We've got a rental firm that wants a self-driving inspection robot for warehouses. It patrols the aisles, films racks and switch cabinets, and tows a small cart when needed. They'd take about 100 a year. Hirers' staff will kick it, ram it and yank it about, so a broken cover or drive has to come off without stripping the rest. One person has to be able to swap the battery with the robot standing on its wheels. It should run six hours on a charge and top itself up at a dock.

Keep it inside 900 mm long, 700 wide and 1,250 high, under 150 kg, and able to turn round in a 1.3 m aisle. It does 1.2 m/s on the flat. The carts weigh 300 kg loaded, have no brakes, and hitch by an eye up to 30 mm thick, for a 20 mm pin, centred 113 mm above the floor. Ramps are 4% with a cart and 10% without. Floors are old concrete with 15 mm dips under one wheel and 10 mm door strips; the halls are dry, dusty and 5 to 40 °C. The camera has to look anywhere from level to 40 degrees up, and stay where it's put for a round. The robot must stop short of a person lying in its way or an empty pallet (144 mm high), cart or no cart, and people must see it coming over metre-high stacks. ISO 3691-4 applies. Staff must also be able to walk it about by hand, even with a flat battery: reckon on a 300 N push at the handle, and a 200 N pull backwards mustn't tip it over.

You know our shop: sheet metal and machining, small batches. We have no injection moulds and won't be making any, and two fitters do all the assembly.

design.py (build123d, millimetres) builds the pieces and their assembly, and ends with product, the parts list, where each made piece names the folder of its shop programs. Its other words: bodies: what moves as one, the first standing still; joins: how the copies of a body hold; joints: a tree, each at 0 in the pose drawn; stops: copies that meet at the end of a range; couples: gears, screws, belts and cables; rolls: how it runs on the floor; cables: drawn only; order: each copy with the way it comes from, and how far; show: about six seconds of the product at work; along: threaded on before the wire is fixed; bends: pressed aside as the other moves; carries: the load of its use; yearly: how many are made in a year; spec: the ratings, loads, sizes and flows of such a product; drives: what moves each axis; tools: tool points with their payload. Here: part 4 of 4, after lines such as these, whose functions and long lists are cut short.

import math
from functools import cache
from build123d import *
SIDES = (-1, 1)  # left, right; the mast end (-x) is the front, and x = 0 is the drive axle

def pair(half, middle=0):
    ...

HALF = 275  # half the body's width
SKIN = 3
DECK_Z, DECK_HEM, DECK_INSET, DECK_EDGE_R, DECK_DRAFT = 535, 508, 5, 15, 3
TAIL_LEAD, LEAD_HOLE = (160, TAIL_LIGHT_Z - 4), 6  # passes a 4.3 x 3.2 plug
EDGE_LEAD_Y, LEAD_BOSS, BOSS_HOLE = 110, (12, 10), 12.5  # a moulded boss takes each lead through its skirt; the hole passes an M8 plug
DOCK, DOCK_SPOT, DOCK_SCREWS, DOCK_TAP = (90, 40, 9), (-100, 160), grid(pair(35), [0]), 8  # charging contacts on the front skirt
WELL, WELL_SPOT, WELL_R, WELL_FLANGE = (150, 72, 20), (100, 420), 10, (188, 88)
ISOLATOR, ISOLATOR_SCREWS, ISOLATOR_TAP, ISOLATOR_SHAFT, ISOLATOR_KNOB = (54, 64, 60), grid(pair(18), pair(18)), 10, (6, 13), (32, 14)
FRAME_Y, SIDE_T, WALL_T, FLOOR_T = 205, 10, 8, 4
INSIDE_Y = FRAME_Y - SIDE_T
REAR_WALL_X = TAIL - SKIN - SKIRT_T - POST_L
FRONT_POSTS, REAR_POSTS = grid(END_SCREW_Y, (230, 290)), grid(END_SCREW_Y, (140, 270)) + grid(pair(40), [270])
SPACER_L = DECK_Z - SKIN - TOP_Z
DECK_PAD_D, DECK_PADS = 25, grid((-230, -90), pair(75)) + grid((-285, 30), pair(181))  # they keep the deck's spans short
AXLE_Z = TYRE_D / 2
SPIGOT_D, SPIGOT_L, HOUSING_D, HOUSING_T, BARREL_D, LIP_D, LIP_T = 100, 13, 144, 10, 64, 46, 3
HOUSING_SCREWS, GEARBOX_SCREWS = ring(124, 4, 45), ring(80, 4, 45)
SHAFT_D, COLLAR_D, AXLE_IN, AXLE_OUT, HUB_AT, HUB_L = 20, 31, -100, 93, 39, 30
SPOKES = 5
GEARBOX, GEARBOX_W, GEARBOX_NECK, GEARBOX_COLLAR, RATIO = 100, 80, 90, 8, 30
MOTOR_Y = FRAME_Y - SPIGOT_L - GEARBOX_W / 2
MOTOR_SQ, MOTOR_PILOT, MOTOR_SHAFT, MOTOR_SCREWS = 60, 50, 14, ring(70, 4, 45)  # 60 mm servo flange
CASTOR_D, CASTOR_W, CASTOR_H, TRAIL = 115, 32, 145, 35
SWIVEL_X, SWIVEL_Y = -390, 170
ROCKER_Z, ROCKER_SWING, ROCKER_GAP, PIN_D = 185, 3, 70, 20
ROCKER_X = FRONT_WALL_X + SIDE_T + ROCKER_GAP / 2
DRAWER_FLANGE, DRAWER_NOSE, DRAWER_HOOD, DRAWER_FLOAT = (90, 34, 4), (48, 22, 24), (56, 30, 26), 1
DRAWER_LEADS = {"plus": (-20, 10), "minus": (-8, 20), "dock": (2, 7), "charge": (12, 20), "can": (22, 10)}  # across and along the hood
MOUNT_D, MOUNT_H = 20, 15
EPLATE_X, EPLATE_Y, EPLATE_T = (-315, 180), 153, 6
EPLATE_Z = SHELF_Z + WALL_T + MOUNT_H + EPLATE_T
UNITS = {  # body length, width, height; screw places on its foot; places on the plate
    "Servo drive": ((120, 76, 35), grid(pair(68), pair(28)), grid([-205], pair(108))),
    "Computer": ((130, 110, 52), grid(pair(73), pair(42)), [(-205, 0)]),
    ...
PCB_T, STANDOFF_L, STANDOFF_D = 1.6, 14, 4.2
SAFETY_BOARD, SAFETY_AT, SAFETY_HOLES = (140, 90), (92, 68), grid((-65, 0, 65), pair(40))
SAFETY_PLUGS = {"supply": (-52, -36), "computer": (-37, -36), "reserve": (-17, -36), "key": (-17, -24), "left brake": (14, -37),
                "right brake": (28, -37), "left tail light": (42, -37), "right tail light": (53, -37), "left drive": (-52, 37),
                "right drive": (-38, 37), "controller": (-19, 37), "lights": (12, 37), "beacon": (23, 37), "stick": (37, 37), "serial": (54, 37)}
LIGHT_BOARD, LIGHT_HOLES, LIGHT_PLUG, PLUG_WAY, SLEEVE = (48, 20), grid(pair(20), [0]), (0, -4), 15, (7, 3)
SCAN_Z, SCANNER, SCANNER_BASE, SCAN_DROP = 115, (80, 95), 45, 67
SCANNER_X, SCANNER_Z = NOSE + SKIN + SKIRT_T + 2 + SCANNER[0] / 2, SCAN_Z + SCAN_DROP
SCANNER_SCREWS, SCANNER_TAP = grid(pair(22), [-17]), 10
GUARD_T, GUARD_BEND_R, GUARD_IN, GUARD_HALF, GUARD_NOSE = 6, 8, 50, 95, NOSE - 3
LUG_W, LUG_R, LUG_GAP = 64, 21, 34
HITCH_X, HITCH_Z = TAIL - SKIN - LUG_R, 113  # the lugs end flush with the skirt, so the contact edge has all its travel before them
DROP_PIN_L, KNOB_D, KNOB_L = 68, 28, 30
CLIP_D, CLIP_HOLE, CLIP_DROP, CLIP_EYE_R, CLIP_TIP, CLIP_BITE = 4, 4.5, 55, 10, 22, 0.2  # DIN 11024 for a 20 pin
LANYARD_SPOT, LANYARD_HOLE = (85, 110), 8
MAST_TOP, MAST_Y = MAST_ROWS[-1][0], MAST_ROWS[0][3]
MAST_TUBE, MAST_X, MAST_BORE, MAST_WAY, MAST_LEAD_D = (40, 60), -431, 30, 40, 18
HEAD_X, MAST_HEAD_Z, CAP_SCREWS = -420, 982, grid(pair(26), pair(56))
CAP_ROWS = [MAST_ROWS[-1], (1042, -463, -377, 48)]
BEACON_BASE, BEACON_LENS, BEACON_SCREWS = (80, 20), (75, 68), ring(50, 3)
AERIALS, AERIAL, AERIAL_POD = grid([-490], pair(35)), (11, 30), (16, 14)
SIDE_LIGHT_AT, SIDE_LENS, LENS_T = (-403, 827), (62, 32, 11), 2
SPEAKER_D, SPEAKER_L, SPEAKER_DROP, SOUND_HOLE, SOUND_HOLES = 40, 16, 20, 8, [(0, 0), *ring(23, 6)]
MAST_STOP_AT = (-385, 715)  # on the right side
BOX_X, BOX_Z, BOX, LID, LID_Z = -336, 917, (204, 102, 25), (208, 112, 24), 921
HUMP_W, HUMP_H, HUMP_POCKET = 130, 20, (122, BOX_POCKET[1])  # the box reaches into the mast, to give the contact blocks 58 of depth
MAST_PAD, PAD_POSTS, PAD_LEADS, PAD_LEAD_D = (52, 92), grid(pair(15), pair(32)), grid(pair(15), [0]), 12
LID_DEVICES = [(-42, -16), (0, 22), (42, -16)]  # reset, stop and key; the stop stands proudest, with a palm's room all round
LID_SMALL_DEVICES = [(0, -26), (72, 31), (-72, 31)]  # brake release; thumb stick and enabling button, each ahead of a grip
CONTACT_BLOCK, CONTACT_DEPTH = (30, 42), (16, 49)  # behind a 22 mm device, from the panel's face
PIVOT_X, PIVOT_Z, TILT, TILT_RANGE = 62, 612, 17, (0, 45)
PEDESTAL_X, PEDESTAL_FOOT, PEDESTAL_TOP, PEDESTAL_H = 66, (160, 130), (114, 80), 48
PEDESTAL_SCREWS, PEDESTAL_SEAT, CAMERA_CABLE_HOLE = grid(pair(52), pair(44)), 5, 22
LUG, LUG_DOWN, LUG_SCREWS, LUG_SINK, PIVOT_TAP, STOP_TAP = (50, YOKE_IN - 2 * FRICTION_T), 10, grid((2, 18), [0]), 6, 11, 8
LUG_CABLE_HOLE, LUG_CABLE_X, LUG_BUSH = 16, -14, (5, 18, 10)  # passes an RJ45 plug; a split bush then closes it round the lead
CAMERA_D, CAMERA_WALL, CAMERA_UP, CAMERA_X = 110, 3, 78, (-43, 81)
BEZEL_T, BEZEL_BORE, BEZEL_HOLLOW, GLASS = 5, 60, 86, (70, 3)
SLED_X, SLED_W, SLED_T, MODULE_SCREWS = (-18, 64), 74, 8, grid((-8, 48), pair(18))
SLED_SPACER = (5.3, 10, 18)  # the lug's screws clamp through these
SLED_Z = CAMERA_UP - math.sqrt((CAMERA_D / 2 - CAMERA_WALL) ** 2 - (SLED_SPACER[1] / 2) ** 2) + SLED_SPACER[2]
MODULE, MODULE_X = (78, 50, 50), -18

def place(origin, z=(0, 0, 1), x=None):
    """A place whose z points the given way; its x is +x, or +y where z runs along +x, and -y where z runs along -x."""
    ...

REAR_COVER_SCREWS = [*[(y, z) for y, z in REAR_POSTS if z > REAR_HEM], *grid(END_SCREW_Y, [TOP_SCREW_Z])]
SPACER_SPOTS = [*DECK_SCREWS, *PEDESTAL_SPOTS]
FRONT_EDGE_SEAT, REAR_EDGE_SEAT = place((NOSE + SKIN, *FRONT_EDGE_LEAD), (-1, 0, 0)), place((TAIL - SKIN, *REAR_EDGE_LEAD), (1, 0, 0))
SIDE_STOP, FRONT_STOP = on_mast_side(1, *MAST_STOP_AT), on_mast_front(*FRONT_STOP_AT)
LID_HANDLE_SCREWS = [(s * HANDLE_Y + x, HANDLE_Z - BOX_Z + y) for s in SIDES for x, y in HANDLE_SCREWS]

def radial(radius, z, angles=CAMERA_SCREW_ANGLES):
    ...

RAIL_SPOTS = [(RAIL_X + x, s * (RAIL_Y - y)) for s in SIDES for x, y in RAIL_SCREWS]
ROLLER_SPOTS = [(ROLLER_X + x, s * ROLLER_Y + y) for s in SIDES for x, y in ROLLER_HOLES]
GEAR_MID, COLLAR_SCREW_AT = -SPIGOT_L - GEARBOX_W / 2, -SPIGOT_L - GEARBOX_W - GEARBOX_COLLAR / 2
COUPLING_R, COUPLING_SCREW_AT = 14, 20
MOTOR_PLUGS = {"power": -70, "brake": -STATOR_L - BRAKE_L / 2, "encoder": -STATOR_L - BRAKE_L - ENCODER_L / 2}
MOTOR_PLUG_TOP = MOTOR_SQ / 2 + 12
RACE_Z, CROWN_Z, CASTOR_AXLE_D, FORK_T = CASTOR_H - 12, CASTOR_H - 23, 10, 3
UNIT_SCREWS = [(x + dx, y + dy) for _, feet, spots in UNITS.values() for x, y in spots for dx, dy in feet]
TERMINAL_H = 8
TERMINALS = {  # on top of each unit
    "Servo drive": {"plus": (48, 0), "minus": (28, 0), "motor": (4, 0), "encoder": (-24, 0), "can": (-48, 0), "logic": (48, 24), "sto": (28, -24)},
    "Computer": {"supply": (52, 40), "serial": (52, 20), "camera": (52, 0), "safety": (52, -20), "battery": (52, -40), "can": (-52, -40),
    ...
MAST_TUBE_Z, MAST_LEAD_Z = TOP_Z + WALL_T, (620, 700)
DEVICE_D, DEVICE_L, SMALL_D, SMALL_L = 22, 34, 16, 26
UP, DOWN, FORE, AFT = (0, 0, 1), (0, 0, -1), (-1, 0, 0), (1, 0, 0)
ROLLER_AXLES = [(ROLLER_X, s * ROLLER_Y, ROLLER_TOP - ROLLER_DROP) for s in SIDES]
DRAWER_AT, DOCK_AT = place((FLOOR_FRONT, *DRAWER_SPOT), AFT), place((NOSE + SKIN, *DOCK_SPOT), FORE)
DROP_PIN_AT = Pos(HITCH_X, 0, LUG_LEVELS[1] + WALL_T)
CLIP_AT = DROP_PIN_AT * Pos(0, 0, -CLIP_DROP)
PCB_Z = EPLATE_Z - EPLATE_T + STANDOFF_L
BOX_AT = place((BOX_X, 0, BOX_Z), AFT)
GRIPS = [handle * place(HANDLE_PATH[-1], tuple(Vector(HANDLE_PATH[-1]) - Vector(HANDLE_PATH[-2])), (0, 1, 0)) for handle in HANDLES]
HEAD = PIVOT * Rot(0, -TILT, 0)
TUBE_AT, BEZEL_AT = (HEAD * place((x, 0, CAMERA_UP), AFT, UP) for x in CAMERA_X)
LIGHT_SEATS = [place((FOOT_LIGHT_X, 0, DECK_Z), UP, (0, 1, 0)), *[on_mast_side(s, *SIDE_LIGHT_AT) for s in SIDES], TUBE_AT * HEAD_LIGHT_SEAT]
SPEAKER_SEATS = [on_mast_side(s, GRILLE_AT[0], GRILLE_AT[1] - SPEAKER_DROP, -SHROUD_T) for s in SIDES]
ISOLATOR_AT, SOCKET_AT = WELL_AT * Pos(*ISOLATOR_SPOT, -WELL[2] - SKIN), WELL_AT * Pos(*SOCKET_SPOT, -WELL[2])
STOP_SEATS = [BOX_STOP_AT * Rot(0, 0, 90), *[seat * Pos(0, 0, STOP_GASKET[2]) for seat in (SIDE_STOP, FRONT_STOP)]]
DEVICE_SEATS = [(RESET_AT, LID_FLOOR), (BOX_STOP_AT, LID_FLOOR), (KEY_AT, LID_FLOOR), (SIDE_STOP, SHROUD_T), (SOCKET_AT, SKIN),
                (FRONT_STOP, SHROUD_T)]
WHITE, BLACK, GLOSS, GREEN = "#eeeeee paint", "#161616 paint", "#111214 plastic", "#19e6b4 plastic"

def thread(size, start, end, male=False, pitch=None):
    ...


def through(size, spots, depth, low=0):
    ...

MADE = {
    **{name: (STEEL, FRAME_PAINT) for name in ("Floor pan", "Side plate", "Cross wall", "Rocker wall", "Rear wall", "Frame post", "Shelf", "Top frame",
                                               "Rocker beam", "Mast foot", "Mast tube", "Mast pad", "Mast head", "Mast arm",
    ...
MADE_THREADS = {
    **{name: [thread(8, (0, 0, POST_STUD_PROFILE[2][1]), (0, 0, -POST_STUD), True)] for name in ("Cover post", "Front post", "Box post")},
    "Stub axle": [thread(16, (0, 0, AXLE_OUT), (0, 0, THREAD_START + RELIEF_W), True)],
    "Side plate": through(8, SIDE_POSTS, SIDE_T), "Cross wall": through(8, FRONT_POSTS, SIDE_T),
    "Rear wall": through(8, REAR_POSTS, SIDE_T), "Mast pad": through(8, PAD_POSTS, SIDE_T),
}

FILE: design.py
STANDARD = {
    "Housing screw": "ISO4762 M10x20", "Axle washer": "ISO7089 M16", "Axle nut": "ISO7040 M16", "Gearbox screw": "ISO4762 M8x35",
    "Motor screw": "ISO4762 M5x16", "Block screw": "ISO4762 M8x25", "Keeper screw": "ISO4762 M5x12", "Castor screw": "ISO7380 M8x12",
    "Roller screw": "ISO4762 M6x10", "Rail screw": "ISO10642 M5x10", "Socket screw": "ISO4762 M5x10",
    "Mount screw": "ISO4762 M6x12", "Unit screw": "ISO4762 M4x10", "Dock screw": "ISO7380 M5x8",
    "Standoff": "STANDOFF M3x14", "Standoff screw": "ISO4762 M3x8", "Scanner screw": "ISO4762 M5x10", "Bracket screw": "ISO4762 M5x10",
    "Hitch bolt": "ISO4762 M10x20", "Flange nut": "CLINCH M5", "Skirt nut": "CLINCH M5", "Pedestal nut": "CLINCH M6", "Collar screw": "ISO4026 M5x8",
    "Coupling screw": "ISO4026 M4x6",
    "Mast bolt": "ISO4762 M8x20", "Board screw": "ISO7380 M3x12", "Lens insert": "INSERT M3x4", "Beacon screw": "ISO4762 M4x12",
    "Aerial insert": "INSERT M5x8", "Box screw": "ISO4762 M5x16", "Handle screw": "ISO4762 M5x12", "Yoke insert": "INSERT M5x8",
    "Yoke screw": "ISO7380 M5x10", "Pivot washer": "ISO7089 M8", "Wave washer": "DIN137 M8", "Pivot screw": "ISO7380 M8x16",
    "Tilt stop": "ISO4762 M4x6",
    "Lug screw": "ISO4762 M5x55", "Module screw": "ISO4762 M3x12", "Back insert": "INSERT M3x6", "Tube screw": "ISO7380 M3x10",
    "Isolator screw": "ISO7380 M4x12", "Knob screw": "ISO7380 M3x10", "Shield screw": "ISO7380 M3x16", "Bearing outer ring": "BEARING 6205",
    "Bearing inner ring": "BEARING 6205", "Guard screw": "ISO4762 M8x16", "Well insert": "INSERT M4x8",
}
BLACK_SCREWS = {"Wheel bolt": "ISO4762 M6x25", "Insert screw": "ISO7380 M5x10", "Skirt screw": "ISO7380 M5x10", "Deck screw": "ISO7380 M6x12",
                "Cap screw": "ISO4762 M5x35", "Lid screw": "ISO4762 M4x30", "Pedestal screw": "ISO7380 M6x16"}
MOTOR = "brushless servo motor 48 V 400 W 1.27 Nm 3000 rpm, 60 flange, with 24 V spring brake 1.3 Nm and 2500-line encoder"
GEARING = "right-angle bevel planetary gearbox 30:1, 20 mm hollow shaft, 60 Nm rated, sealed"
CASTOR = "swivel castor 115 mm, polyurethane tread, ball races, plate 105 x 80, 150 kg"
BEACON = "amber LED beacon 24 V 3 W"
ROLLER = "fixed castor 40 mm, 50 high, nylon wheel, plate 60 x 60, 100 kg"
EDGE = "safety contact edge 23 x 22 with 8.2 kilohm end resistor and M8 plug, bent to order"
DRAWER = "blind-mate drawer socket 75 A with floating insert, charge and signal contacts"
DOCK_UNIT = "two-pole charging contact plate 58 V 20 A, dead until the dock is recognised"
DEVICE_THREAD, SMALL_THREAD = ([thread(size, (0, 0, 0), (0, 0, -14), True, 1)] for size in (DEVICE_D, SMALL_D))


def bought(name, material, finish, grams, threads=None, **more):
    return {"bought": name, "material": material, "finish": finish, "grams": grams, **({"threads": threads} if threads else {}), **more}


BOUGHT = {
    "Motor stator": bought(MOTOR, "aluminium", BLACK, 950), "Motor rotor": bought(MOTOR, "steel", "steel", 420),
    "Motor brake": bought(MOTOR, "steel", BLACK, 450), "Motor encoder": bought(MOTOR, "aluminium", "dark grey paint", 120),
    "Gearbox case": bought(GEARING, "aluminium", "aluminium", 2100, through(8, GEARBOX_SCREWS, 16, -SPIGOT_L - 16)
                           + [thread(5, (-GEARBOX_NECK, y, GEAR_MID + z), (14 - GEARBOX_NECK, y, GEAR_MID + z)) for y, z in MOTOR_SCREWS]),
    "Gearbox output": bought(GEARING, "steel", "steel", 900,
                             [thread(5, (0, s * 17.5, COLLAR_SCREW_AT), (0, s * SHAFT_D / 2, COLLAR_SCREW_AT)) for s in SIDES]),
    "Gearbox input": bought(GEARING, "steel", "steel", 230, [thread(4, (0, COUPLING_R, COUPLING_SCREW_AT), (0, MOTOR_SHAFT / 2, COUPLING_SCREW_AT))]),
    "Circlip": bought("circlip DIN 471 25 x 1.2", "spring steel", "blackened steel", 2, flexible=True),
    "Gearbox key": bought("parallel key DIN 6885 A 6 x 6 x 40", "steel", "steel", 11),
    "Hub key": bought("parallel key DIN 6885 A 6 x 6 x 22", "steel", "steel", 6),
    "Tyre": bought("solid rubber tyre 300 x 70", "rubber", "black rubber", 2600),
    "Rocker bush": bought("flanged sintered bronze bush 20 x 26 x 20, oil filled", "sintered bronze", "bronze", 36),
    "Rocker buffer": bought("rubber buffer 20 x 15 with M6 stud", "rubber", "black rubber", 12, [thread(6, (0, 0, 0), (0, 0, -10), True)]),
    "Castor plate": bought(CASTOR, "steel", "zinc steel", 380), "Castor fork": bought(CASTOR, "steel", "zinc steel", 480),
    "Castor wheel": bought(CASTOR, "aluminium", "aluminium", 380), "Castor tread": bought(CASTOR, "rubber", "black rubber", 140),
    "Roller fork": bought(ROLLER, "steel", "blackened steel", 150), "Roller wheel": bought(ROLLER, "PA6", "black plastic", 30),
    "Hitch clip": bought("spring cotter (R-clip) DIN 11024, 4 mm", "spring steel", "zinc steel", 17, flexible=True),
    "Battery": bought("LiFePO4 battery pack 48 V 40 Ah with BMS protection, thermistors, CAN, switched and fused charge ports, grip and drawer plug",
                      "steel", "#274a8c paint", 20000),
    "Battery socket": bought(DRAWER, "PA6", "black plastic", 90), "Socket contact": bought(DRAWER, "brass", "brass", 10),
    "Reserve battery": bought("NiMH battery 24 V 0.7 Ah with its own charger, fuse and low-charge cut-off, output held to 23 V", "ABS",
                              "black plastic", 300),
    "Dock plate": bought(DOCK_UNIT, "PA6", "black plastic", 60, through(5, DOCK_SCREWS, DOCK_TAP)), "Dock pad": bought(DOCK_UNIT, "brass", "brass", 8),
    "Rubber mount": bought("rubber mount 20 x 15, M6 male and female", "rubber", "black rubber", 15,
                           [thread(6, (0, 0, 0), (0, 0, -8), True), thread(6, (0, 0, MOUNT_H), (0, 0, MOUNT_H - 7))]),
    "Servo drive": bought("servo drive 48 V 12 A rated 36 A peak, 24 V logic supply, two-channel STO, encoder output, CANopen, soft start",
                          "aluminium", "dark grey paint", 450),
    "Computer": bought("fanless computer 24 V 25 W with CAN, RS-232, Ethernet, PoE, audio amplifier, wireless client and inertial sensor",
                       "aluminium", "aluminium", 1200),
    "Safety controller": bought("safety controller 24 V 5 W, PL e, with test pulses, contact edge inputs, two-axis speed monitor and 2 A outputs",
                                "PC", "#e6c619 plastic", 420),
    "Contactor": bought("DC contactor 48 V 100 A with mirror contact, coil 24 V 4 W with suppressor", "PA6", "black plastic", 320),
    "Fuse holder": bought("fuse holder with 60 A 58 V fuse", "PA6", "black plastic", 90),
    "Converter": bought("DC-DC converter 48 V to 24 V 150 W with input fuse and current limit", "aluminium", "aluminium", 380),
    "Minus bar": bought("insulated busbar terminal block 100 A", "PA6", "black plastic", 110),
    "Scanner": bought("safety laser scanner 24 V 6 W, PL d, 270 degrees, 5 m protective field, switched field sets, OSSD pair and Ethernet", "PC",
                      "black plastic", 800, [thread(5, (x, s * SCANNER[0] / 2, z), (x, s * (SCANNER[0] / 2 - SCANNER_TAP), z))
                                             for s in SIDES for x, z in SCANNER_SCREWS]),
    "Deck spacer": bought("hexagon spacer M6 x 25, male and female", "steel", "zinc steel", 27,
                          [thread(6, (0, 0, 0), (0, 0, -10), True), thread(6, (0, 0, SPACER_L), (0, 0, SPACER_L - 16))]),
    "Front contact edge": bought(EDGE + ", front", "rubber EPDM", "#58595b rubber", 380),
    "Rear contact edge": bought(EDGE + ", rear", "rubber EPDM", "#cfd0d4 rubber", 240),
    "Tail light": bought("flexible red LED strip 24 V 1 W in a PVC sleeve", "PVC", "#d8503c plastic", 5),
    "Isolator": bought("rotary isolator switch 48 V 63 A, four-hole mounting 36 x 36", "PA6", "dark grey plastic", 200,
                       through(4, ISOLATOR_SCREWS, ISOLATOR_TAP, -ISOLATOR_TAP) + through(3, [(0, 0)], 8, ISOLATOR_SHAFT[1] - 8)),
    "Isolator knob": bought("wing knob for a 6 mm square shaft", "PA6", "red plastic", 6),
    "Charge socket": bought("charging socket 58 V 20 A with pilot contact and cap, for a 22 mm hole", "PA6", "black plastic", 40, DEVICE_THREAD),
    "Stop gasket": bought("silicone panel gasket for a 22 mm operator", "silicone", "black rubber", 0.3),
    "Stop button": bought("emergency stop button 22 mm, 40 mm mushroom, twist to release", "PA6", "#a01c18 plastic", 30, DEVICE_THREAD),
    "Reset button": bought("push button switch 22 mm, 24 V", "PA6", "dark grey plastic", 15, DEVICE_THREAD),
    "Key switch": bought("key switch 22 mm, 24 V, off, automatic and manual", "PA6", "dark grey plastic", 35, DEVICE_THREAD),
    **{f"{name} contact block": bought(f"snap-on contact block for a 22 mm operator, {contacts}, 24 V 3 A, screw terminals", "PA6",
                                       "dark grey plastic", grams)
       for name, contacts, grams in (("Stop", "two NC", 30), ("Reset", "one NO", 20), ("Key", "three NO", 40))},
    "Release button": bought("push button switch 16 mm with guard collar, 24 V, momentary, two channels", "PA6", "#1d3f8a plastic", 14, SMALL_THREAD),
    "Enabling button": bought("three-position enabling switch 16 mm, 24 V, two channels", "PA6", "dark grey plastic", 14, SMALL_THREAD),
    "Thumb stick": bought("two-axis Hall thumb stick 16 mm, 5 V", "PA6", "black plastic", 15, SMALL_THREAD),
    "Small panel nut": bought("panel nut M16 x 1", "brass", "chrome", 3, [thread(SMALL_D, (0, 0, 0), (0, 0, 3), False, 1)]),
    "Panel nut": bought("panel nut M22 x 1", "brass", "chrome", 6, [thread(DEVICE_D, (0, 0, 0), (0, 0, 4), False, 1)]),
    "Speaker": bought("loudspeaker 40 mm 8 ohm 2 W", "steel", "black paint", 30),
    "Beacon base": bought(BEACON, "PC", "black plastic", 90, through(4, BEACON_SCREWS, 10)),
    "Beacon lens": bought(BEACON, "PC", "#ffc9a0 plastic", 90),
    "Aerial": bought("stub antenna 2.4 and 5 GHz with M5 stud", "ABS", "black plastic", 8, [thread(5, (0, 0, 0), (0, 0, -6), True)]),
    "Grip": bought("rubber handle grip for a 14 mm bar", "rubber", "black rubber", 17),
    "Friction washer": bought("friction washer 8.4 x 24 x 2, brake lining", "phenolic laminate", "dark grey plastic", 2),
    "Camera module": bought("zoom block network camera, PoE 6 W, with 24 V lamp output", "aluminium", "black paint", 300,
                            through(3, MODULE_SCREWS, 7)),
    "Camera glass": bought("window glass 70 x 3", "glass", "clear", 29),
    "Board spacer": bought("silicone spacer 3.2 x 7 x 3", "silicone", "white rubber", 0.1),  # it takes up the formed wall's scatter
    "Shield spacer": bought("aluminium spacer 3.2 x 7 x 3", "aluminium", "aluminium", 0.3),
    "Sled spacer": bought("aluminium spacer 5.3 x 10 x 18", "aluminium", "aluminium", 3),
    "Shroud washer": bought("silicone washer 4.2 x 8 x 1", "silicone", "white rubber", 0.05),
    **{f"{name} sleeve": bought(f"flanged compression limiter 6.2 x 8 x {length}", "steel", "blackened steel", grams)
       for name, length, grams in (("Deck", SKIN, 1), ("Pedestal", SKIN + PEDESTAL_SEAT, 2))},
    "Deck pad": bought("self-adhesive rubber buffer 25 x 25", "rubber", "black rubber", 14),
    "Top grommet": bought("rubber grommet for a 22 mm hole in 3 mm", "rubber", "black rubber", 3),
    "Mast grommet": bought("rubber grommet for an 18 mm hole in 2 mm", "rubber", "black rubber", 2),
    "Pad grommet": bought("rubber grommet for a 12 mm hole in 12 mm", "rubber", "black rubber", 1),
    "Box grommet": bought("rubber grommet for a 12 mm hole in 5 mm", "rubber", "black rubber", 0.6),
    "Lug bush": bought("split rubber grommet for a 16 mm hole and a 5 mm lead", "rubber", "black rubber", 2.5),
    "Foot grommet": bought("rubber grommet for a 30 mm hole in 8 mm", "rubber", "black rubber", 4),
}
PIECES = {
    **{name: {"folder": name.lower().replace(" ", "_"), "material": material, "finish": finish,
              **({"threads": MADE_THREADS[name]} if name in MADE_THREADS else {})}
       for name, (material, finish) in MADE.items()},
    **{name: {"bought": size} for name, size in STANDARD.items()},
    **{name: {"bought": size, "finish": "blackened steel"} for name, size in BLACK_SCREWS.items()},
    "Cover screw": {"bought": "ISO7380 M5x10", "finish": WHITE},
    "Well screw": {"bought": "ISO7380 M4x10", "finish": WHITE},
    "Shroud screw": {"bought": "ISO7380 M4x12", "finish": WHITE},
    **BOUGHT,
}


# Bodies, joins and joints

def some(name, count, first=1):
    return [f"{name}-{k}" for k in range(first, first + count)]


def share(name, count, k):
    """The k-th set of count copies."""
    return some(name, count, (k - 1) * count + 1)


def ones(k, *names):
    return [f"{name}-{k}" for name in names]


def joined(how, base, *others):
    return [[other, base, how] for other in others]


HANDS = {1: "left", 2: "right"}
BODIES = {"frame": ["Floor pan-1"]}
JOINS, JOINTS, COUPLES, DRIVES = [], [], [], []
BODIES["rocker"] = ["Rocker beam-1", "Rocker block-1", *some("Block screw", 4), *some("Rocker bush", 2), *some("Rocker buffer", 2),
                    *some("Castor plate", 2), *some("Castor screw", 8)]
JOINTS.append({"name": "rocker", "type": "hinge", "on": "frame", "moves": "rocker", "at": [ROCKER_X, 0, ROCKER_Z], "axis": AFT,
               "range": pair(ROCKER_SWING)})  # the floor sets it
for k, s in zip(HANDS, SIDES):
    wheel, rotor, fork, castor = (f"{HANDS[k]} {part}" for part in ("wheel", "rotor", "swivel", "castor"))
    BODIES[wheel] = [*ones(k, "Stub axle", "Inner spacer", "Circlip", "Gearbox key", "Hub key", "Wheel hub", "Axle washer", "Axle nut", "Rim", "Tyre",
                           "Hub cap", "Hub ring", "Gearbox output", "Collar screw"),
                     *share("Bearing inner ring", 2, k), *share("Wheel bolt", SPOKES, k)]
    BODIES[rotor] = ones(k, "Motor rotor", "Gearbox input", "Coupling screw")
    BODIES[fork], BODIES[castor] = ones(k, "Castor fork"), ones(k, "Castor wheel", "Castor tread")
    JOINTS += [
        {"name": wheel, "type": "hinge", "on": "frame", "moves": wheel, "at": [0, s * FRAME_Y, AXLE_Z], "axis": [0, 1, 0]},
        {"name": rotor, "type": "hinge", "on": "frame", "moves": rotor, "at": [-GEARBOX_NECK, s * MOTOR_Y, AXLE_Z], "axis": AFT},
        {"name": fork, "type": "hinge", "on": "rocker", "moves": fork, "at": [SWIVEL_X, s * SWIVEL_Y, RACE_Z], "axis": UP},
        {"name": castor, "type": "hinge", "on": fork, "moves": castor, "at": [SWIVEL_X - TRAIL, s * SWIVEL_Y, CASTOR_D / 2], "axis": [0, 1, 0]},
    ]
    COUPLES.append({"follows": rotor, "drive": wheel, "ratio": s * RATIO, "between": ones(k, "Gearbox input", "Gearbox output"), "unit": True})
    DRIVES.append({"joint": wheel, "by": ones(k, "Motor stator", "Motor rotor"), "rated": 34, "peak": 100, "speed": 458,
                   "brake": True})  # 1.2 m/s; the controller's limits are listed with the electrics
    side, posts = f"Side plate-{k}", share("Frame post", 2, k)
    JOINS += joined("weld", side, "Floor pan-1", "Cross wall-1", "Rocker wall-1", "Rear wall-1", *posts)  # MIG fillets
    JOINS += joined("weld", "Top frame-1", *posts)
    JOINS += joined("press", f"Stub axle-{k}", *share("Bearing inner ring", 2, k))  # k5; the outer rings slide in, between lip and gearbox pilot
    JOINS += [[f"Tyre-{k}", f"Rim-{k}", "glue"]]  # cold-vulcanised to the primed seat: over 3000 Nm at 1 MPa
    JOINS += [[f"Circlip-{k}", f"Stub axle-{k}", "snap"], [f"Grip-{k}", f"Handlebar-{k}", "press"],
              [f"Handlebar-{k}", f"Handle plate-{k}", "weld"],
              [f"Tail light-{k}", f"{HANDS[k].title()} panel-1", "glue"],
              *joined("glue", f"{HANDS[k].title()} shroud-1", *ones(k, "Speaker", "Speaker grille"))]
BODIES["head"] = [*ones(1, "Tilt lug", "Camera tube", "Camera sled", "Camera module", "Camera bezel", "Camera glass", "Camera back", "Head lens",
                        "Sun shield", "Lug bush"),
                  *(c for n in ("Friction washer", "Pivot washer", "Wave washer", "Pivot screw", "Tilt stop", "Lug screw", "Sled spacer",
                                "Shield spacer", "Shield screw") for c in some(n, 2)),
                  *some("Module screw", 4), *some("Back insert", 3), *some("Tube screw", 4), "Light board-4",
                  *(c for n in ("Board screw", "Board spacer", "Lens insert") for c in share(n, 2, 4))]
BODIES.update({"hitch pin": ["Hitch pin-1"], "hitch clip": ["Hitch clip-1"],
               **{f"{HANDS[k]} roller": ones(k, "Roller wheel") for k in HANDS}})
CLIP_TRAVEL = CLIP_TIP + LUG_W / 2 + 6
TILT_LOW, TILT_HIGH = (end - TILT for end in TILT_RANGE)
JOINTS += [
    {"name": "tilt", "type": "hinge", "on": "frame", "moves": "head", "at": [PIVOT_X, 0, PIVOT_Z], "axis": [0, -1, 0], "range": [TILT_LOW, TILT_HIGH],
     "holds_by": ["Friction washer-1", "Tilt yoke-1"]},  # 5 Nm with the screws at 1 Nm; the right washer holds half of it
    {"name": "hitch pin", "type": "slide", "on": "frame", "moves": "hitch pin", "at": [HITCH_X, 0, HITCH_Z], "axis": UP, "range": [0, DROP_PIN_L + 5],
     "loose": True, "after": {"hitch clip": CLIP_TRAVEL}},
    {"name": "hitch clip", "type": "slide", "on": "frame", "moves": "hitch clip", "at": list(CLIP_AT.position), "axis": [0, 1, 0],
     "range": [0, CLIP_TRAVEL], "loose": True},
    *[{"name": f"{HANDS[k]} roller", "type": "hinge", "on": "frame", "moves": f"{HANDS[k]} roller", "at": ROLLER_AXLES[k - 1], "axis": [0, 1, 0]}
      for k in HANDS],
]
STOPS = [{"joint": "tilt", "at": end, "between": ["Tilt stop-1", "Tilt yoke-1"]} for end in (TILT_LOW, TILT_HIGH)]
STOPS += [{"joint": "rocker", "at": s * ROCKER_SWING, "between": ones(k, "Rocker buffer", "Side plate")} for k, s in zip(HANDS, SIDES)]
CONTACTS = {"Reset button-1": "Reset contact block-1", "Key switch-1": "Key contact block-1",
            **dict(zip(some("Stop button", len(STOP_SEATS)), some("Stop contact block", len(STOP_SEATS))))}
JOINS += [
    ["Rear wall-1", "Floor pan-1", "weld"], ["Shelf-1", "Rocker wall-1", "weld"], ["Shelf-2", "Rear wall-1", "weld"],
    *joined("weld", "Mast tube-1", "Mast foot-1", "Mast pad-1", "Mast head-1", *some("Mast arm", 4)),
    *joined("weld", "Hitch plate-1", *some("Hitch lug", 2)),
    ["Foot grommet-1", "Mast foot-1", "snap"], *[[block, device, "snap"] for device, block in CONTACTS.items()],
    *joined("glue", "Top plate-1", *some("Deck pad", len(DECK_PADS))),
    *joined("snap", "Mast pad-1", *some("Pad grommet", 2)), *joined("snap", "Control box-1", *some("Box grommet", 2)),
    *joined("snap", "Top plate-1", *some("Top grommet", 2)), *joined("snap", "Mast tube-1", *some("Mast grommet", 2)),
    *joined("press", "Rocker block-1", *some("Rocker bush", 2)), *joined("press", "Electronics plate-1", *some("Standoff", 6)),
    *joined("press", "Top plate-1", *some("Flange nut", 14), *some("Pedestal nut", 4)), *joined("press", "Front skirt-1", *some("Skirt nut", 2)),
    # These knurled inserts are melted in with a hot tip, not pressed cold
    *joined("press", "Mast cap-1", *some("Aerial insert", 2)), *joined("press", "Pedestal-1", *some("Yoke insert", 4)),
    *joined("press", "Camera back-1", *some("Back insert", 3)), *joined("press", "Switch well-1", *some("Well insert", 4)),
    *joined("glue", "Tilt lug-1", *some("Friction washer", 2)),
    ["Front contact edge-1", "Front skirt-1", "glue"], ["Rear contact edge-1", "Rear skirt-1", "glue"], ["Rating plate-1", "Left panel-1", "glue"],
    *joined("glue", "Hitch plate-1", *some("Battery pad", 2)), *joined("weld", "Rear wall-1", *some("Roller bracket", 2)),
    ["Lug bush-1", "Tilt lug-1", "press"], *joined("glue", "Dock plate-1", *some("Dock pad", 2)),
    *joined("press", "Battery socket-1", *some("Socket contact", 2)),
    ["Camera glass-1", "Camera bezel-1", "glue"], *joined("glue", "Camera sled-1", *some("Sled spacer", 2)),
]
LENSES = ("Foot lens-1", "Side lens-1", "Side lens-2", "Head lens-1")
# The lenses' resin doesn't melt, so their knurled inserts are set in epoxy
JOINS += [join for n, copy in enumerate(LENSES, 1) for join in joined("glue", copy, *share("Lens insert", 2, n))]


# Order of assembly

def put(copies, way=None, travel=60):
    step = {"put": [copies] if isinstance(copies, str) else list(copies)}
    return {**step, "from": list(way), "travel": travel} if way else step


def group(name, *steps):
    return {"group": name, "steps": list(steps)}


def facing(seat, way=UP):
    """A direction of a place, in the product's frame."""
    return tuple((seat * Pos(*way)).position - seat.position)


def opposite(way):
    return tuple(-v for v in way)


def light_steps(n):
    way = facing(LIGHT_SEATS[n - 1])
    return [group(f"lens {n}", put(LENSES[n - 1]), put(share("Lens insert", 2, n), opposite(way), 30)), put(share("Board spacer", 2, n), way, 30),
            put(f"Light board-{n}", way, 30), put(f"@lens {n}", way, 70), put(share("Board screw", 2, n), opposite(way))]


def device_steps(n, copy):
    way = facing(DEVICE_SEATS[n - 1][0])
    steps = [put(copy, way), put(f"Panel nut-{n}", opposite(way), 50)]
    return steps + ([put(CONTACTS[copy], opposite(way), 50)] if copy in CONTACTS else [])


def drive_steps(k):
    s, hand = SIDES[k - 1], HANDS[k]
    out, inward, rings = (0, s, 0), (0, -s, 0), [ones(n, "Bearing outer ring", "Bearing inner ring") for n in (2 * k, 2 * k - 1)]
    return [
        group(f"{hand} axle", put(f"Bearing housing-{k}"), put(rings[0], inward), put(f"Outer spacer-{k}", inward), put(f"Inner spacer-{k}", inward),
              put(rings[1], inward),
              put(f"Stub axle-{k}", out, 140), put(f"Circlip-{k}", inward, 90), put(ones(k, "Gearbox key", "Hub key"), AFT, 80)),
        put(f"@{hand} axle", out, 100), put(share("Housing screw", 4, k), out, 110),
        {"put": ones(k, "Gearbox case", "Gearbox output", "Gearbox input"), "path": [[0, -s * 95, 0], [0, 0, 420]]},
        put(share("Gearbox screw", 4, k), out, 130), put(f"Collar screw-{k}", UP, 400),
        {"put": ones(k, "Motor stator", "Motor rotor", "Motor brake", "Motor encoder"), "path": [[-35, 0, 0], [0, 0, -220]]},
        put(share("Motor screw", 4, k), FORE, 180), put(f"Coupling screw-{k}", UP, 400),
        put(f"Wheel hub-{k}", out), put(f"Axle washer-{k}", out), put(f"Axle nut-{k}", out),
        group(f"{hand} wheel", put(f"Rim-{k}"), put(f"Tyre-{k}", out, 80)),
        put(f"@{hand} wheel", out, 90), put(f"Hub cap-{k}", out), put(f"Hub ring-{k}", out), put(share("Wheel bolt", SPOKES, k), out),
    ]


LEFT, RIGHT = (0, -1, 0), (0, 1, 0)
SIGHT, HEAD_DOWN = facing(HEAD, AFT), facing(HEAD, DOWN)
RADIALS = [facing(TUBE_AT * p) for p in radial(0, 0)]
ORDER = [
    put("Floor pan-1"), put("Rear wall-1", AFT), put("Side plate-1", LEFT),
    put(["Cross wall-1", "Rocker wall-1"], RIGHT), put("Side plate-2", RIGHT), put(some("Frame post", 4), UP), put(some("Shelf", 2), UP, 200),
    put("Top frame-1", UP),
    put(some("Roller bracket", 2), AFT),
    put([*some("Roller fork", 2), *some("Roller wheel", 2)], DOWN), put(some("Roller screw", len(ROLLER_SPOTS)), DOWN, 80),
    {"put": ["Battery socket-1", *some("Socket contact", 2)], "path": [[-30, 0, 0], [0, 0, -100]]}, put(some("Socket screw", 2), FORE),
    *drive_steps(1), *drive_steps(2),
    *[{"put": [f"Battery rail-{k}"], "path": [[0, 0, 10], [0, -s * 20, 0], [480, 0, 0]]} for k, s in zip(HANDS, SIDES)],
    put(some("Rail screw", len(RAIL_SPOTS)), UP),
    group("rocker", put("Rocker beam-1"), put("Rocker block-1", UP), put(some("Block screw", 4), DOWN), put("Rocker bush-1", FORE),
          put("Rocker bush-2", AFT),
          put(some("Rocker buffer", 2), UP), *[put(ones(k, "Castor plate", "Castor fork", "Castor wheel", "Castor tread"), DOWN) for k in HANDS],
          put(some("Castor screw", 8), DOWN, 160)),
    put("@rocker", DOWN, 140), put("Rocker pin-1", FORE, 170), put("Keeper-1", UP), put(some("Keeper screw", 2), FORE),
    put(some("Rubber mount", 4), UP, 220),
    group("electronics", put("Electronics plate-1"), put(some("Standoff", 6), DOWN),
          put([f"{name}-{n + 1}" for name, (_, _, spots) in UNITS.items() for n in range(len(spots))], UP),
          put(some("Unit screw", len(UNIT_SCREWS)), UP, 90),
          put("Safety board-1", UP), put(some("Standoff screw", 6), UP)),
    {"put": ["@electronics"], "path": [[0, 0, 5], [560, 0, 0]]}, put(some("Mount screw", 4), UP, 200),
    group("scanner", put("Scanner bracket-1"), put("Scanner-1", DOWN), put(some("Scanner screw", 2), LEFT), put(some("Scanner screw", 2, 3), RIGHT)),
    put("@scanner", FORE, 100), put(some("Bracket screw", 2), FORE, 100), put("Scanner guard-1", FORE, 120), put(some("Guard screw", 4), FORE, 120),
    put(some("Cover post", 2), LEFT, 110), put(some("Cover post", 2, 3), RIGHT, 110), put(some("Front post", 4), FORE, 110),
    put(some("Cover post", len(REAR_POSTS), 5), AFT, 120),
    group("top plate", put("Top plate-1"), put(some("Flange nut", 5), RIGHT, 30), put(some("Flange nut", 5, 6), LEFT, 30),
          put(some("Flange nut", 2, 11), AFT, 30),
          put(some("Flange nut", 2, 13), FORE, 30), put(some("Pedestal nut", 4), DOWN), put(some("Top grommet", 2), UP)),
    put("@top plate", UP), put(some("Deck pad", len(DECK_PADS)), UP), put(some("Deck spacer", len(SPACER_SPOTS)), UP),
    group("deck", put("Deck-1"), *light_steps(1)), put("@deck", UP),
    group("mast", put("Mast tube-1"), put("Mast foot-1", DOWN), put("Mast pad-1", AFT), put("Mast head-1", UP), put(some("Mast arm", 2), LEFT),
          put(some("Mast arm", 2, 3), RIGHT),
          put(some("Mast grommet", 2), AFT), put(some("Pad grommet", 2), AFT), put("Foot grommet-1", DOWN)),
    put("@mast", UP, 120), put(some("Mast bolt", 4), UP),
    group("cap", put("Mast cap-1"), put(some("Aerial insert", 2), UP), put(some("Aerial", 2), UP), put(["Beacon base-1", "Beacon lens-1"], UP),
          put(some("Beacon screw", 3), DOWN)),
    put("@cap", UP), put(some("Cap screw", 4), UP, 150),
    put(some("Box post", 4), AFT, 110), put("Control box-1", AFT), put(some("Box screw", 4), AFT), put(some("Box grommet", 2), AFT),
    *[group(f"{HANDS[k]} handle", put(f"Handle plate-{k}"), put(f"Handlebar-{k}", AFT), put(f"Grip-{k}", facing(GRIPS[k - 1]), 80)) for k in HANDS],
    group("lid", put("Control lid-1"), *device_steps(1, "Reset button-1"), *device_steps(2, "Stop button-1"), *device_steps(3, "Key switch-1"),
          put(["Release button-1", "Thumb stick-1", "Enabling button-1"], AFT), put(some("Small panel nut", 3), FORE, 50),
          put("@left handle", AFT), put("@right handle", AFT), put(some("Handle screw", len(LID_HANDLE_SCREWS)), FORE)),
    put("@lid", AFT), put(some("Lid screw", 4), AFT, 170),
    group("left mast", put("Left shroud-1"), *light_steps(2), put("Speaker-1", RIGHT, 120), put("Speaker grille-1", LEFT)),
    put("@left mast", LEFT, 150), put(share("Shroud washer", 4, 1), LEFT), put(share("Shroud screw", 4, 1), LEFT),
    group("right mast", put("Right shroud-1"), *light_steps(3), put("Speaker-2", LEFT, 120), put("Speaker grille-2", RIGHT),
          put("Stop gasket-1", facing(SIDE_STOP)), *device_steps(4, "Stop button-2"),
          put("Stop gasket-2", facing(FRONT_STOP)), *device_steps(6, "Stop button-3")),
    put("@right mast", RIGHT, 150), put(share("Shroud washer", 4, 2), RIGHT), put(share("Shroud screw", 4, 2), RIGHT),
    put(some("Deck sleeve", 6), UP), put(some("Deck screw", 6), UP),
    group("pedestal", put("Pedestal-1"), put(some("Yoke insert", 4), UP)), put("@pedestal", UP), put(some("Pedestal sleeve", 4), UP, 80),
    put(some("Pedestal screw", 4), UP, 80),
    put("Tilt yoke-1", UP), put(some("Yoke screw", 4), UP, 80),
    group("camera", put("Camera sled-1"), put("Camera module-1", opposite(HEAD_DOWN)), put(some("Module screw", 4), HEAD_DOWN),
          put(some("Sled spacer", 2), HEAD_DOWN)),
    group("bezel", put("Camera bezel-1"), put("Camera glass-1", SIGHT)),
    group("back", put("Camera back-1"), *[put(f"Back insert-{n + 1}", way) for n, way in enumerate(RADIALS)], *light_steps(4)),
    group("head", put("Camera tube-1"), put("@camera", SIGHT, 130), put("Tilt lug-1", HEAD_DOWN), put(some("Lug screw", 2), HEAD_DOWN, 80),
          put("Lug bush-1", HEAD_DOWN), put("@bezel", SIGHT), put("@back", opposite(SIGHT)),
          *[put([f"Tube screw-{n}", f"Tube screw-{n + 2}"], RADIALS[n]) for n in (1, 2)],
          put(some("Shield spacer", 2), RADIALS[0]), put("Sun shield-1", RADIALS[0], 80), put(some("Shield screw", 2), RADIALS[0]),
          put("Friction washer-1", LEFT), put("Friction washer-2", RIGHT)),
    put("@head", UP), *[put(f"{name}-{k}", way) for k, way in zip(HANDS, (LEFT, RIGHT))
                        for name in ("Pivot washer", "Wave washer", "Pivot screw", "Tilt stop")],
    # The leads of mast, deck and head are plugged in through the open sides, and only then is the body closed
    group("front bumper", put("Front skirt-1"), put("Skirt nut-1", RIGHT, 30), put("Skirt nut-2", LEFT, 30), put("Front contact edge-1", FORE, 300),
          put(["Dock plate-1", *some("Dock pad", 2)], FORE), put(some("Dock screw", 2), AFT)),
    put("@front bumper", FORE, 340),
    group("rear bumper", put("Rear skirt-1"), put("Rear contact edge-1", AFT, 90)), put("@rear bumper", AFT, 150), put(some("Skirt screw", 2), AFT),
    group("left side", put("Left panel-1"), put(["Tail light-1", "Rating plate-1"], LEFT, 90)), put("@left side", LEFT, 100),
    put(share("Cover screw", 6, 1), LEFT),
    group("right side", put("Right panel-1"), put("Tail light-2", RIGHT, 90)), put("@right side", RIGHT, 100), put(share("Cover screw", 6, 2), RIGHT),
    put("Left band-1", LEFT, 290), put("Right band-1", RIGHT, 290), put(some("Insert screw", 2), LEFT), put(some("Insert screw", 2, 3), RIGHT),
    put(some("Insert screw", 2, 5), FORE),
    put("Front cover-1", FORE), put(some("Cover screw", 4, 13), FORE),
    group("well", put("Switch well-1"), put(some("Well insert", 4), AFT), put("Isolator-1", FORE), put(some("Isolator screw", 4), AFT),
          put("Isolator knob-1", AFT), put("Knob screw-1", AFT), *device_steps(5, "Charge socket-1")),
    group("rear cover", put("Rear cover-1"), put("@well", FORE), put(some("Well screw", 4), AFT)),
    put("@rear cover", AFT, 110), put(some("Cover screw", len(REAR_COVER_SCREWS), 17), AFT),
    put("Battery-1", AFT, 560),
    group("hitch", put("Hitch plate-1"), put(some("Hitch lug", 2), AFT), put(some("Battery pad", 2), FORE)), put("@hitch", AFT, 110),
    put(some("Hitch bolt", 4), AFT, 120),
    {"put": ["Hitch pin-1"], "path": [[0, 0, DROP_PIN_L + 2], [0, 60, 0], [0, 0, -30], [90, 0, 0]]},
    put("Hitch clip-1", RIGHT, CLIP_TRAVEL),
]


# Electrics
# 48 V rail, 60 A: battery plus, drawer socket, fuse, isolator, contactor 1, contactor 2, both servo drives (10 mm2, branches 4 mm2); return over
# the minus bar. The hand socket and the dock's pads go to the pack's charge ports, and the pack reports its charge to the computer over CAN.
# 24 V rail, 6 A: converter, fed after the isolator, to the safety board. Each branch has a quick fuse of half its plug's rating or less: computer
# 2 A, beacon 0.5 A, and 0.25 A each for mast lights, tail lights, the 5 V logic and the reserve's charger.
# Held 24 V rail, 2 A, behind a diode and 1000 uF, which bridge the clearing of a lamp's fuse: safety controller and through it the scanner 1.5 A,
# both drives' logic 1 A, brakes 1 A. With the key at manual, the 0.7 Ah reserve (2 A fuse) feeds this rail if the pack is flat or isolated.
# Each motor and its encoder go to their servo drive by a power and an encoder cable; each brake goes to the safety board's brake output, which
# has one feed only, through both brake relays in series.
# The safety controller reads the three stop buttons (the mast's two in series), scanner, enabling button and release button on two channels, both
# contact edges by their end resistors, key and reset, the hand socket's pilot, both encoders, the brakes' voltage, and the mirror contacts of both
# contactors and both brake relays; a fault, or a button that is already closed when the key is turned, bars the restart.
# Speeds, all monitored: 1.2 m/s ahead, 0.3 ahead by hand, and 0.1 in reverse, at the dock, and at the nose in a turn on the spot. The computer
# keeps to 1.0 with a cart, and to 0.3 on slopes, from 1 m before them and until the cart is off them too. Driving torque is held to 34 Nm a wheel, under the 40 that lift the castors.
# The fields always allow for the cart, 0.15 s of delay and 0.4 m for tolerance, feet and wear: 1.8 m at 1.2 m/s, 1.4 at 1.0, 0.8 at 0.3, downhill too.
# They span the 190 degrees between the castors. Reversing is by hand, hold-to-run; by itself the robot backs only 0.1 m, off its dock.
# Scanner or contact edge: the ramp, then STO, and the brakes close at rest. From 0.1 m/s the drives stop with 34 Nm, in 11 mm of an edge's travel.
# Stop button: the same, and both contactors cut the drives at rest, or as soon as the ramp is missed. The pilot holds STO while charging by hand.
# With the key at manual and the enabling button held, the thumb stick drives it; or the release button, held too, has the controller close the
# brake relays under STO for pushing, until a button is let go, a stop button is pressed or the speed passes 0.5 m/s.
# The computer has CAN to the drives, Ethernet to scanner, controller and camera (PoE), RS-232 to the board, two aerials and the speakers.
# The head's light board hangs on the camera's lamp output. The mast's leads are threaded from below, ferrules first, to screw terminals.
# Leads end in keyed plugs or ring terminals, have slack to lift a cover off, and are tied to the frame; none of these is drawn

def lead(diameter, colour, *corners, body="frame"):
    """A cable along straight runs between corners, each bent as widely as five diameters."""
    points = [Vector(c) for c in corners]
    runs = [b - a for a, b in zip(points, points[1:])]
    ways = [run.normalized() for run in runs]
    room = [run.length * (0.9 if n in (0, len(runs) - 1) else 0.48) for n, run in enumerate(runs)]
    route = [(points[0], ways[0])]
    for n, corner in enumerate(points[1:-1]):
        setback = min(5 * max(diameter, 3) * math.tan(math.radians(ways[n].get_angle(ways[n + 1])) / 2), room[n], room[n + 1])
        route += [(corner - ways[n] * setback, ways[n]), (corner + ways[n + 1] * setback, ways[n + 1])]
    route.append((points[-1], ways[-1]))
    return {"d": diameter, "finish": f"{colour} rubber", "through": [[body, list(p), list(w)] for p, w in route]}


def terminal(name, which, n=0):
    (_, _, height), _, spots = UNITS[name]
    return (spots[n][0] + TERMINALS[name][which][0], spots[n][1] + TERMINALS[name][which][1], EPLATE_Z + height + TERMINAL_H)


def guard(which):
    return terminal("Safety controller", which)


def plug(which):
    return (SAFETY_AT[0] + SAFETY_PLUGS[which][0], SAFETY_AT[1] + SAFETY_PLUGS[which][1], PCB_Z + PCB_T)


def rise(end, lane):
    """From a terminal straight up to a lane's height."""
    return [end, (*end[:2], lane)]


def drop(end, lane):
    return rise(end, lane)[::-1]


def arch(diameter, colour, start, end, lane):
    return lead(diameter, colour, *rise(start, lane), *drop(end, lane))


def behind(seat, *depths, spot=(0, 0)):
    """Points on a line that leaves the back of a unit."""
    return [tuple((seat * Pos(*spot, -depth)).position) for depth in depths]


SIDE_LANE = (EPLATE_Y + INSIDE_Y) / 2

def from_drawer(which, height):
    """From the hood of the battery's socket straight up."""
    across, back = DRAWER_LEADS[which]
    return rise(behind(DRAWER_AT, DRAWER_FLANGE[2] + back, spot=(across, DRAWER_HOOD[1] / 2))[0], height)


def from_battery(which, height, s, lane):
    """From the battery's socket, round one side of the electronics plate, up to a lane."""
    start = from_drawer(which, height)
    return [*start, *rise((start[0][0], s * SIDE_LANE, height), lane)]


def from_motor(s, which, lane):
    x, z = MOTOR_PLUGS[which] - GEARBOX_NECK, AXLE_Z + MOTOR_PLUG_TOP
    return [(x, s * MOTOR_Y, z), (x, s * MOTOR_Y, z + 30), (x, s * SIDE_LANE, z + 90), (x, s * SIDE_LANE, lane)]


def up_mast(start, lane, spot, height):
    """From a terminal, under the top frame, up the mast tube."""
    foot = (MAST_X + spot[0], spot[1])
    return [*rise(start, lane), (*foot, lane), (*foot, height)]


def to_box(start, lane, spot, s, height, *inside):
    """Up the mast tube and through the left or right grommet of the control box; inside are points in the box's own frame."""
    x, y, z = MAST_X + spot[0], s * PAD_LEADS[1][0], BOX_Z + height
    return [*up_mast(start, lane, spot, BOX_Z - 100), (x, y, BOX_Z - 50), (x, y, z), (BOX_X - HUMP_H / 2 + 2, y, z), *in_box(*inside)]


def in_box(*points):
    return [tuple((BOX_AT * Pos(*p)).position) for p in points]


def light_plug(n, depth, x=0):
    return behind(LIGHT_SEATS[n], -SLEEVE[1], depth, spot=(LIGHT_PLUG[0] + x, LIGHT_PLUG[1]))


def cables():
    isolator = [behind(ISOLATOR_AT, ISOLATOR[2], 110, spot=(x, 0)) for x in (-12, 12)]
    (low_hole, high_hole), back = MAST_LEAD_Z, CONTACT_DEPTH[1]
    release, stick, enable = ((*spot, BOX[2] + LID[2] - SMALL_L) for spot in LID_SMALL_DEVICES)
    flank, stop_foot = LID_DEVICES[2][0] - CONTACT_BLOCK[0] / 2, LID_DEVICES[1][1] - CONTACT_BLOCK[0] / 2
    reset_top = (LID_DEVICES[0][0], LID_DEVICES[0][1] + CONTACT_BLOCK[1] / 2, 10)
    tube_out, scanner_lane, lanyard = MAST_X + 50, 425, (REAR_WALL_X + WALL_T, *LANYARD_SPOT)
    eye_x, eye_z, waist = HITCH_X - CLIP_EYE_R, CLIP_AT.position.Z, DROP_PIN_AT.position.Z + KNOB_L / 2
    dock, dock_end = behind(DOCK_AT, LEAD_BOSS[1], 45), from_drawer("dock", 265)
    found = [
        lead(7, "red", *from_battery("plus", 245, -1, 420), *drop(terminal("Fuse holder", "in"), 420)),
        lead(7, "red", *isolator[0], *drop(terminal("Fuse holder", "out"), WELL_SPOT[1])),
        lead(7, "red", *isolator[1], (100, -30, 460), *drop(terminal("Contactor", "in"), 460)),
        arch(7, "red", terminal("Contactor", "out"), terminal("Contactor", "in", 1), 430),
        lead(7, "black", *from_battery("minus", 255, -1, 432), *drop(terminal("Minus bar", "battery"), 432)),
        arch(5, "red", terminal("Contactor", "in"), terminal("Converter", "plus"), 432),
        arch(5, "black", terminal("Minus bar", "converter"), terminal("Converter", "minus"), 400),
        arch(5, "grey", terminal("Converter", "out"), plug("supply"), 400),
        lead(7, "orange", *behind(SOCKET_AT, DEVICE_L, 140), *from_battery("charge", 250, 1, WELL_SPOT[1])[::-1]),
        lead(3, "yellow", *behind(SOCKET_AT, DEVICE_L, 100, spot=(-6, 0)), *drop(guard("pilot"), WELL_SPOT[1])),
        lead(7, "orange", *dock, *[(end[1][0], -GUARD_HALF - 13, dock_end[1][2]) for end in (dock, dock_end)], *dock_end[::-1]),
        lead(4, "purple", *from_battery("can", 240, 1, 440), *drop(terminal("Computer", "battery"), 440)),
        arch(4, "grey", plug("reserve"), terminal("Reserve battery", "out"), 405),
        arch(5, "yellow", plug("controller"), guard("board"), 425),
        arch(4, "green", guard("computer"), terminal("Computer", "safety"), 428),
        arch(4, "grey", plug("computer"), terminal("Computer", "supply"), 415),
        arch(3, "grey", plug("serial"), terminal("Computer", "serial"), 422),
        arch(4, "purple", terminal("Computer", "can"), terminal("Servo drive", "can"), 415),
        arch(4, "purple", terminal("Servo drive", "can"), terminal("Servo drive", "can", 1), 450),
        arch(5, "green", (SCANNER_X, -8, SCANNER_Z), terminal("Computer", "scanner"), scanner_lane),
        arch(6, "yellow", (SCANNER_X, 8, SCANNER_Z), guard("scanner"), scanner_lane + 8),
        *[lead(3, "yellow", *behind(seat, LEAD_BOSS[1]), *rise(behind(seat, 40)[0], 440), *drop(guard(f"{end} edge"), 440))
          for end, seat in (("front", FRONT_EDGE_SEAT), ("rear", REAR_EDGE_SEAT))],
        lead(4, "grey", *up_mast(plug("beacon"), 470, (-7, 0), MAST_HEAD_Z), (MAST_X - 7, 0, MAST_TOP + 4), (HEAD_X, 0, MAST_TOP + 26),
             (HEAD_X, 0, CAP_ROWS[1][0])),
        lead(4, "yellow", *to_box(guard("box stop"), 476, (-4, -7), -1, 2, (-15, stop_foot, 10))),
        lead(4, "yellow", *to_box(guard("keys"), 481, (-1, 0), -1, -2, (-flank, -8, 12))),
        lead(4, "red", *to_box(plug("key"), 486, (5, 8), 1, -2, (flank, -8, 12))),
        lead(3, "grey", *to_box(plug("stick"), 491, (-5, 7), 1, 2, (40, 18, -2), (58, 27, 13), stick)),
        lead(2, "yellow", *in_box((-flank, -16, 6), (flank, -16, 6))),
        lead(2, "yellow", *in_box((-flank, release[1], 10), (*release[:2], 10), release)),
        lead(2, "yellow", *in_box(reset_top, (reset_top[0], enable[1], 10), (*enable[:2], 10), enable)),
        lead(4, "yellow", *up_mast(guard("mast stop"), 464, (0, 6), high_hole), (MAST_STOP_AT[0], 3, high_hole), *behind(STOP_SEATS[1], 80, back)),
        lead(4, "yellow", *behind(STOP_SEATS[1], back, 76, spot=(0, 12)), *behind(STOP_SEATS[2], 90, back)),
        lead(4, "grey", *rise(plug("lights"), 458), *light_plug(0, DECK_Z - 458, 2)[::-1]),
        lead(4, "grey", *light_plug(0, DECK_Z - 466, -2), (MAST_X + 3, -5, 466), (MAST_X + 3, -5, high_hole), (tube_out, -3, high_hole),
             (tube_out, -40, 780), *light_plug(1, 45, -3)[::-1]),
        lead(4, "grey", *light_plug(1, 45, 3), (tube_out, 0, SIDE_LIGHT_AT[1]), *light_plug(2, 45)[::-1]),
        lead(4, "grey", *up_mast(terminal("Computer", "audio"), 452, (7, 2), low_hole + 2), (tube_out, 2, low_hole + 2), (tube_out, 50, 590),
             *behind(SPEAKER_SEATS[1], 50, SPEAKER_L)),
        lead(4, "grey", *behind(SPEAKER_SEATS[0], SPEAKER_L, 60), *behind(SPEAKER_SEATS[1], 60, SPEAKER_L, spot=(0, -5))),
        lead(4, "grey", *behind(HEAD * place((MODULE_X, 0, CAMERA_UP + 6), AFT), 0, 20), *light_plug(3, 20)[::-1], body="head"),
        # Wire lanyards tie the hitch's pin and clip to its plate
        lead(1.5, "grey", lanyard, (eye_x, *LANYARD_SPOT), (HITCH_X, 70, waist + 50), (HITCH_X, 30, waist), (HITCH_X, KNOB_D / 2 - 4, waist)),
        lead(1.5, "grey", lanyard, (eye_x, *LANYARD_SPOT), (eye_x, 110, eye_z), (eye_x, 54, eye_z)),
    ]
    for n, s in enumerate(SIDES):
        hand, (aerial_x, aerial_y) = HANDS[n + 1], AERIALS[n]
        tail_z, aerial_z = TAIL_LEAD[1] + 1, MAST_TOP + 4.5
        found += [
            arch(5, "red", terminal("Contactor", "out", 1), terminal("Servo drive", "plus", n), 440 + 8 * n),
            arch(5, "black", terminal("Minus bar", hand), terminal("Servo drive", "minus", n), 425 - 18 * n),
            *[arch(3, "grey", guard(f"{part} {n + 1}"), terminal("Contactor", part, n), 412 + 5 * n) for part in ("coil", "mirror")],
            arch(3, "grey", plug(f"{hand} drive"), terminal("Servo drive", "logic", n), 445 + 10 * n),
            arch(5, "yellow", guard(f"{hand} drive"), terminal("Servo drive", "sto", n), 436 - 14 * n),
            lead(7, "orange", *from_motor(s, "power", 410), *drop(terminal("Servo drive", "motor", n), 410)),
            lead(5, "green", *from_motor(s, "encoder", 400), *drop(terminal("Servo drive", "encoder", n), 400)),
            lead(4, "grey", *from_motor(s, "brake", 470 - 36 * n), *drop(plug(f"{hand} brake"), 470 - 36 * n)),
            lead(2, "grey", (TAIL_LEAD[0], s * HALF, tail_z), (TAIL_LEAD[0], s * (HALF - 25), tail_z), (185, s * FRAME_Y, 455), (175, s * 140, 450),
                 *drop(plug(f"{hand} tail light"), 450)),
            lead(1.2, "black", *up_mast(terminal("Computer", f"aerial {n + 1}"), 444, (0, s * 11), aerial_z + 4), (aerial_x + 36, aerial_y, aerial_z),
                 (aerial_x, aerial_y, aerial_z)),
        ]
    camera = lead(4, "green", *rise(terminal("Computer", "camera"), 486), (PIVOT_X, 0, 486), (PIVOT_X, 0, DECK_Z + 4),
                  (PIVOT_X - 7, 0, DECK_Z + PEDESTAL_H - 14), (PIVOT_X - 7, 0, DECK_Z + PEDESTAL_H))
    under, socket = SLED_Z - SLED_SPACER[2] / 3, SLED_Z + SLED_T + MODULE[2] / 2
    in_head = [(LUG_CABLE_X, -LUG_DOWN), (LUG_CABLE_X, under), (CAMERA_X[0] - 12, under), (CAMERA_X[0] - 12, socket), (MODULE_X, socket)]
    camera["through"] += lead(4, "green", *[(HEAD * Pos(x, 0, z)).position for x, z in in_head], body="head")["through"]
    return found + [camera]


product = {
    "name": "Warehouse inspection robot",
    "yearly": 100,
    "pieces": PIECES,
    "bodies": BODIES,
    "joins": JOINS,
    "joints": JOINTS,
    "stops": STOPS,
    "couples": COUPLES,
    "drives": DRIVES,
    "rolls": {"along": AFT, "wheels": [[f"{HANDS[k]} {joint}", f"{tyre}-{k}"]
                                       for joint, tyre in (("wheel", "Tyre"), ("castor", "Castor tread")) for k in HANDS]},
    "tools": [{"on": "Camera bezel-1", "at": list((BEZEL_AT * Pos(0, 0, BEZEL_T)).position), "payload_kg": 0}],  # the head only looks
    # A 300 kg cart at the drives' rated pull; it pulls on the loose pin, which bears on both lugs
    "carries": [{"on": some("Hitch lug", 2), "newtons": 460, "way": AFT}],
    "bends": [["Hitch clip-1", "Hitch pin-1"]],
    "cables": cables(),
    "order": ORDER,
    "show": [
        {"light": True, "seconds": 0.3},
        {"move": {"roll": 100}, "seconds": 1},
        {"move": {"left swivel": 180, "right swivel": 180}, "seconds": 0.6},
        {"move": {"roll": -900}, "seconds": 2.2},
        {"move": {"tilt": TILT_HIGH}, "seconds": 0.8},
        {"move": {"tilt": TILT_LOW}, "seconds": 0.9},
        {"move": {"tilt": 0}, "seconds": 0.5},
    ],
    "spec": {
        "size": [813, 602, 1130],
        "grams": 120000,
        "volts": 48, "watts": 900,
        "loads": [{"on": "Handlebar-1", "newtons": 300, "way": FORE}],
    },
}
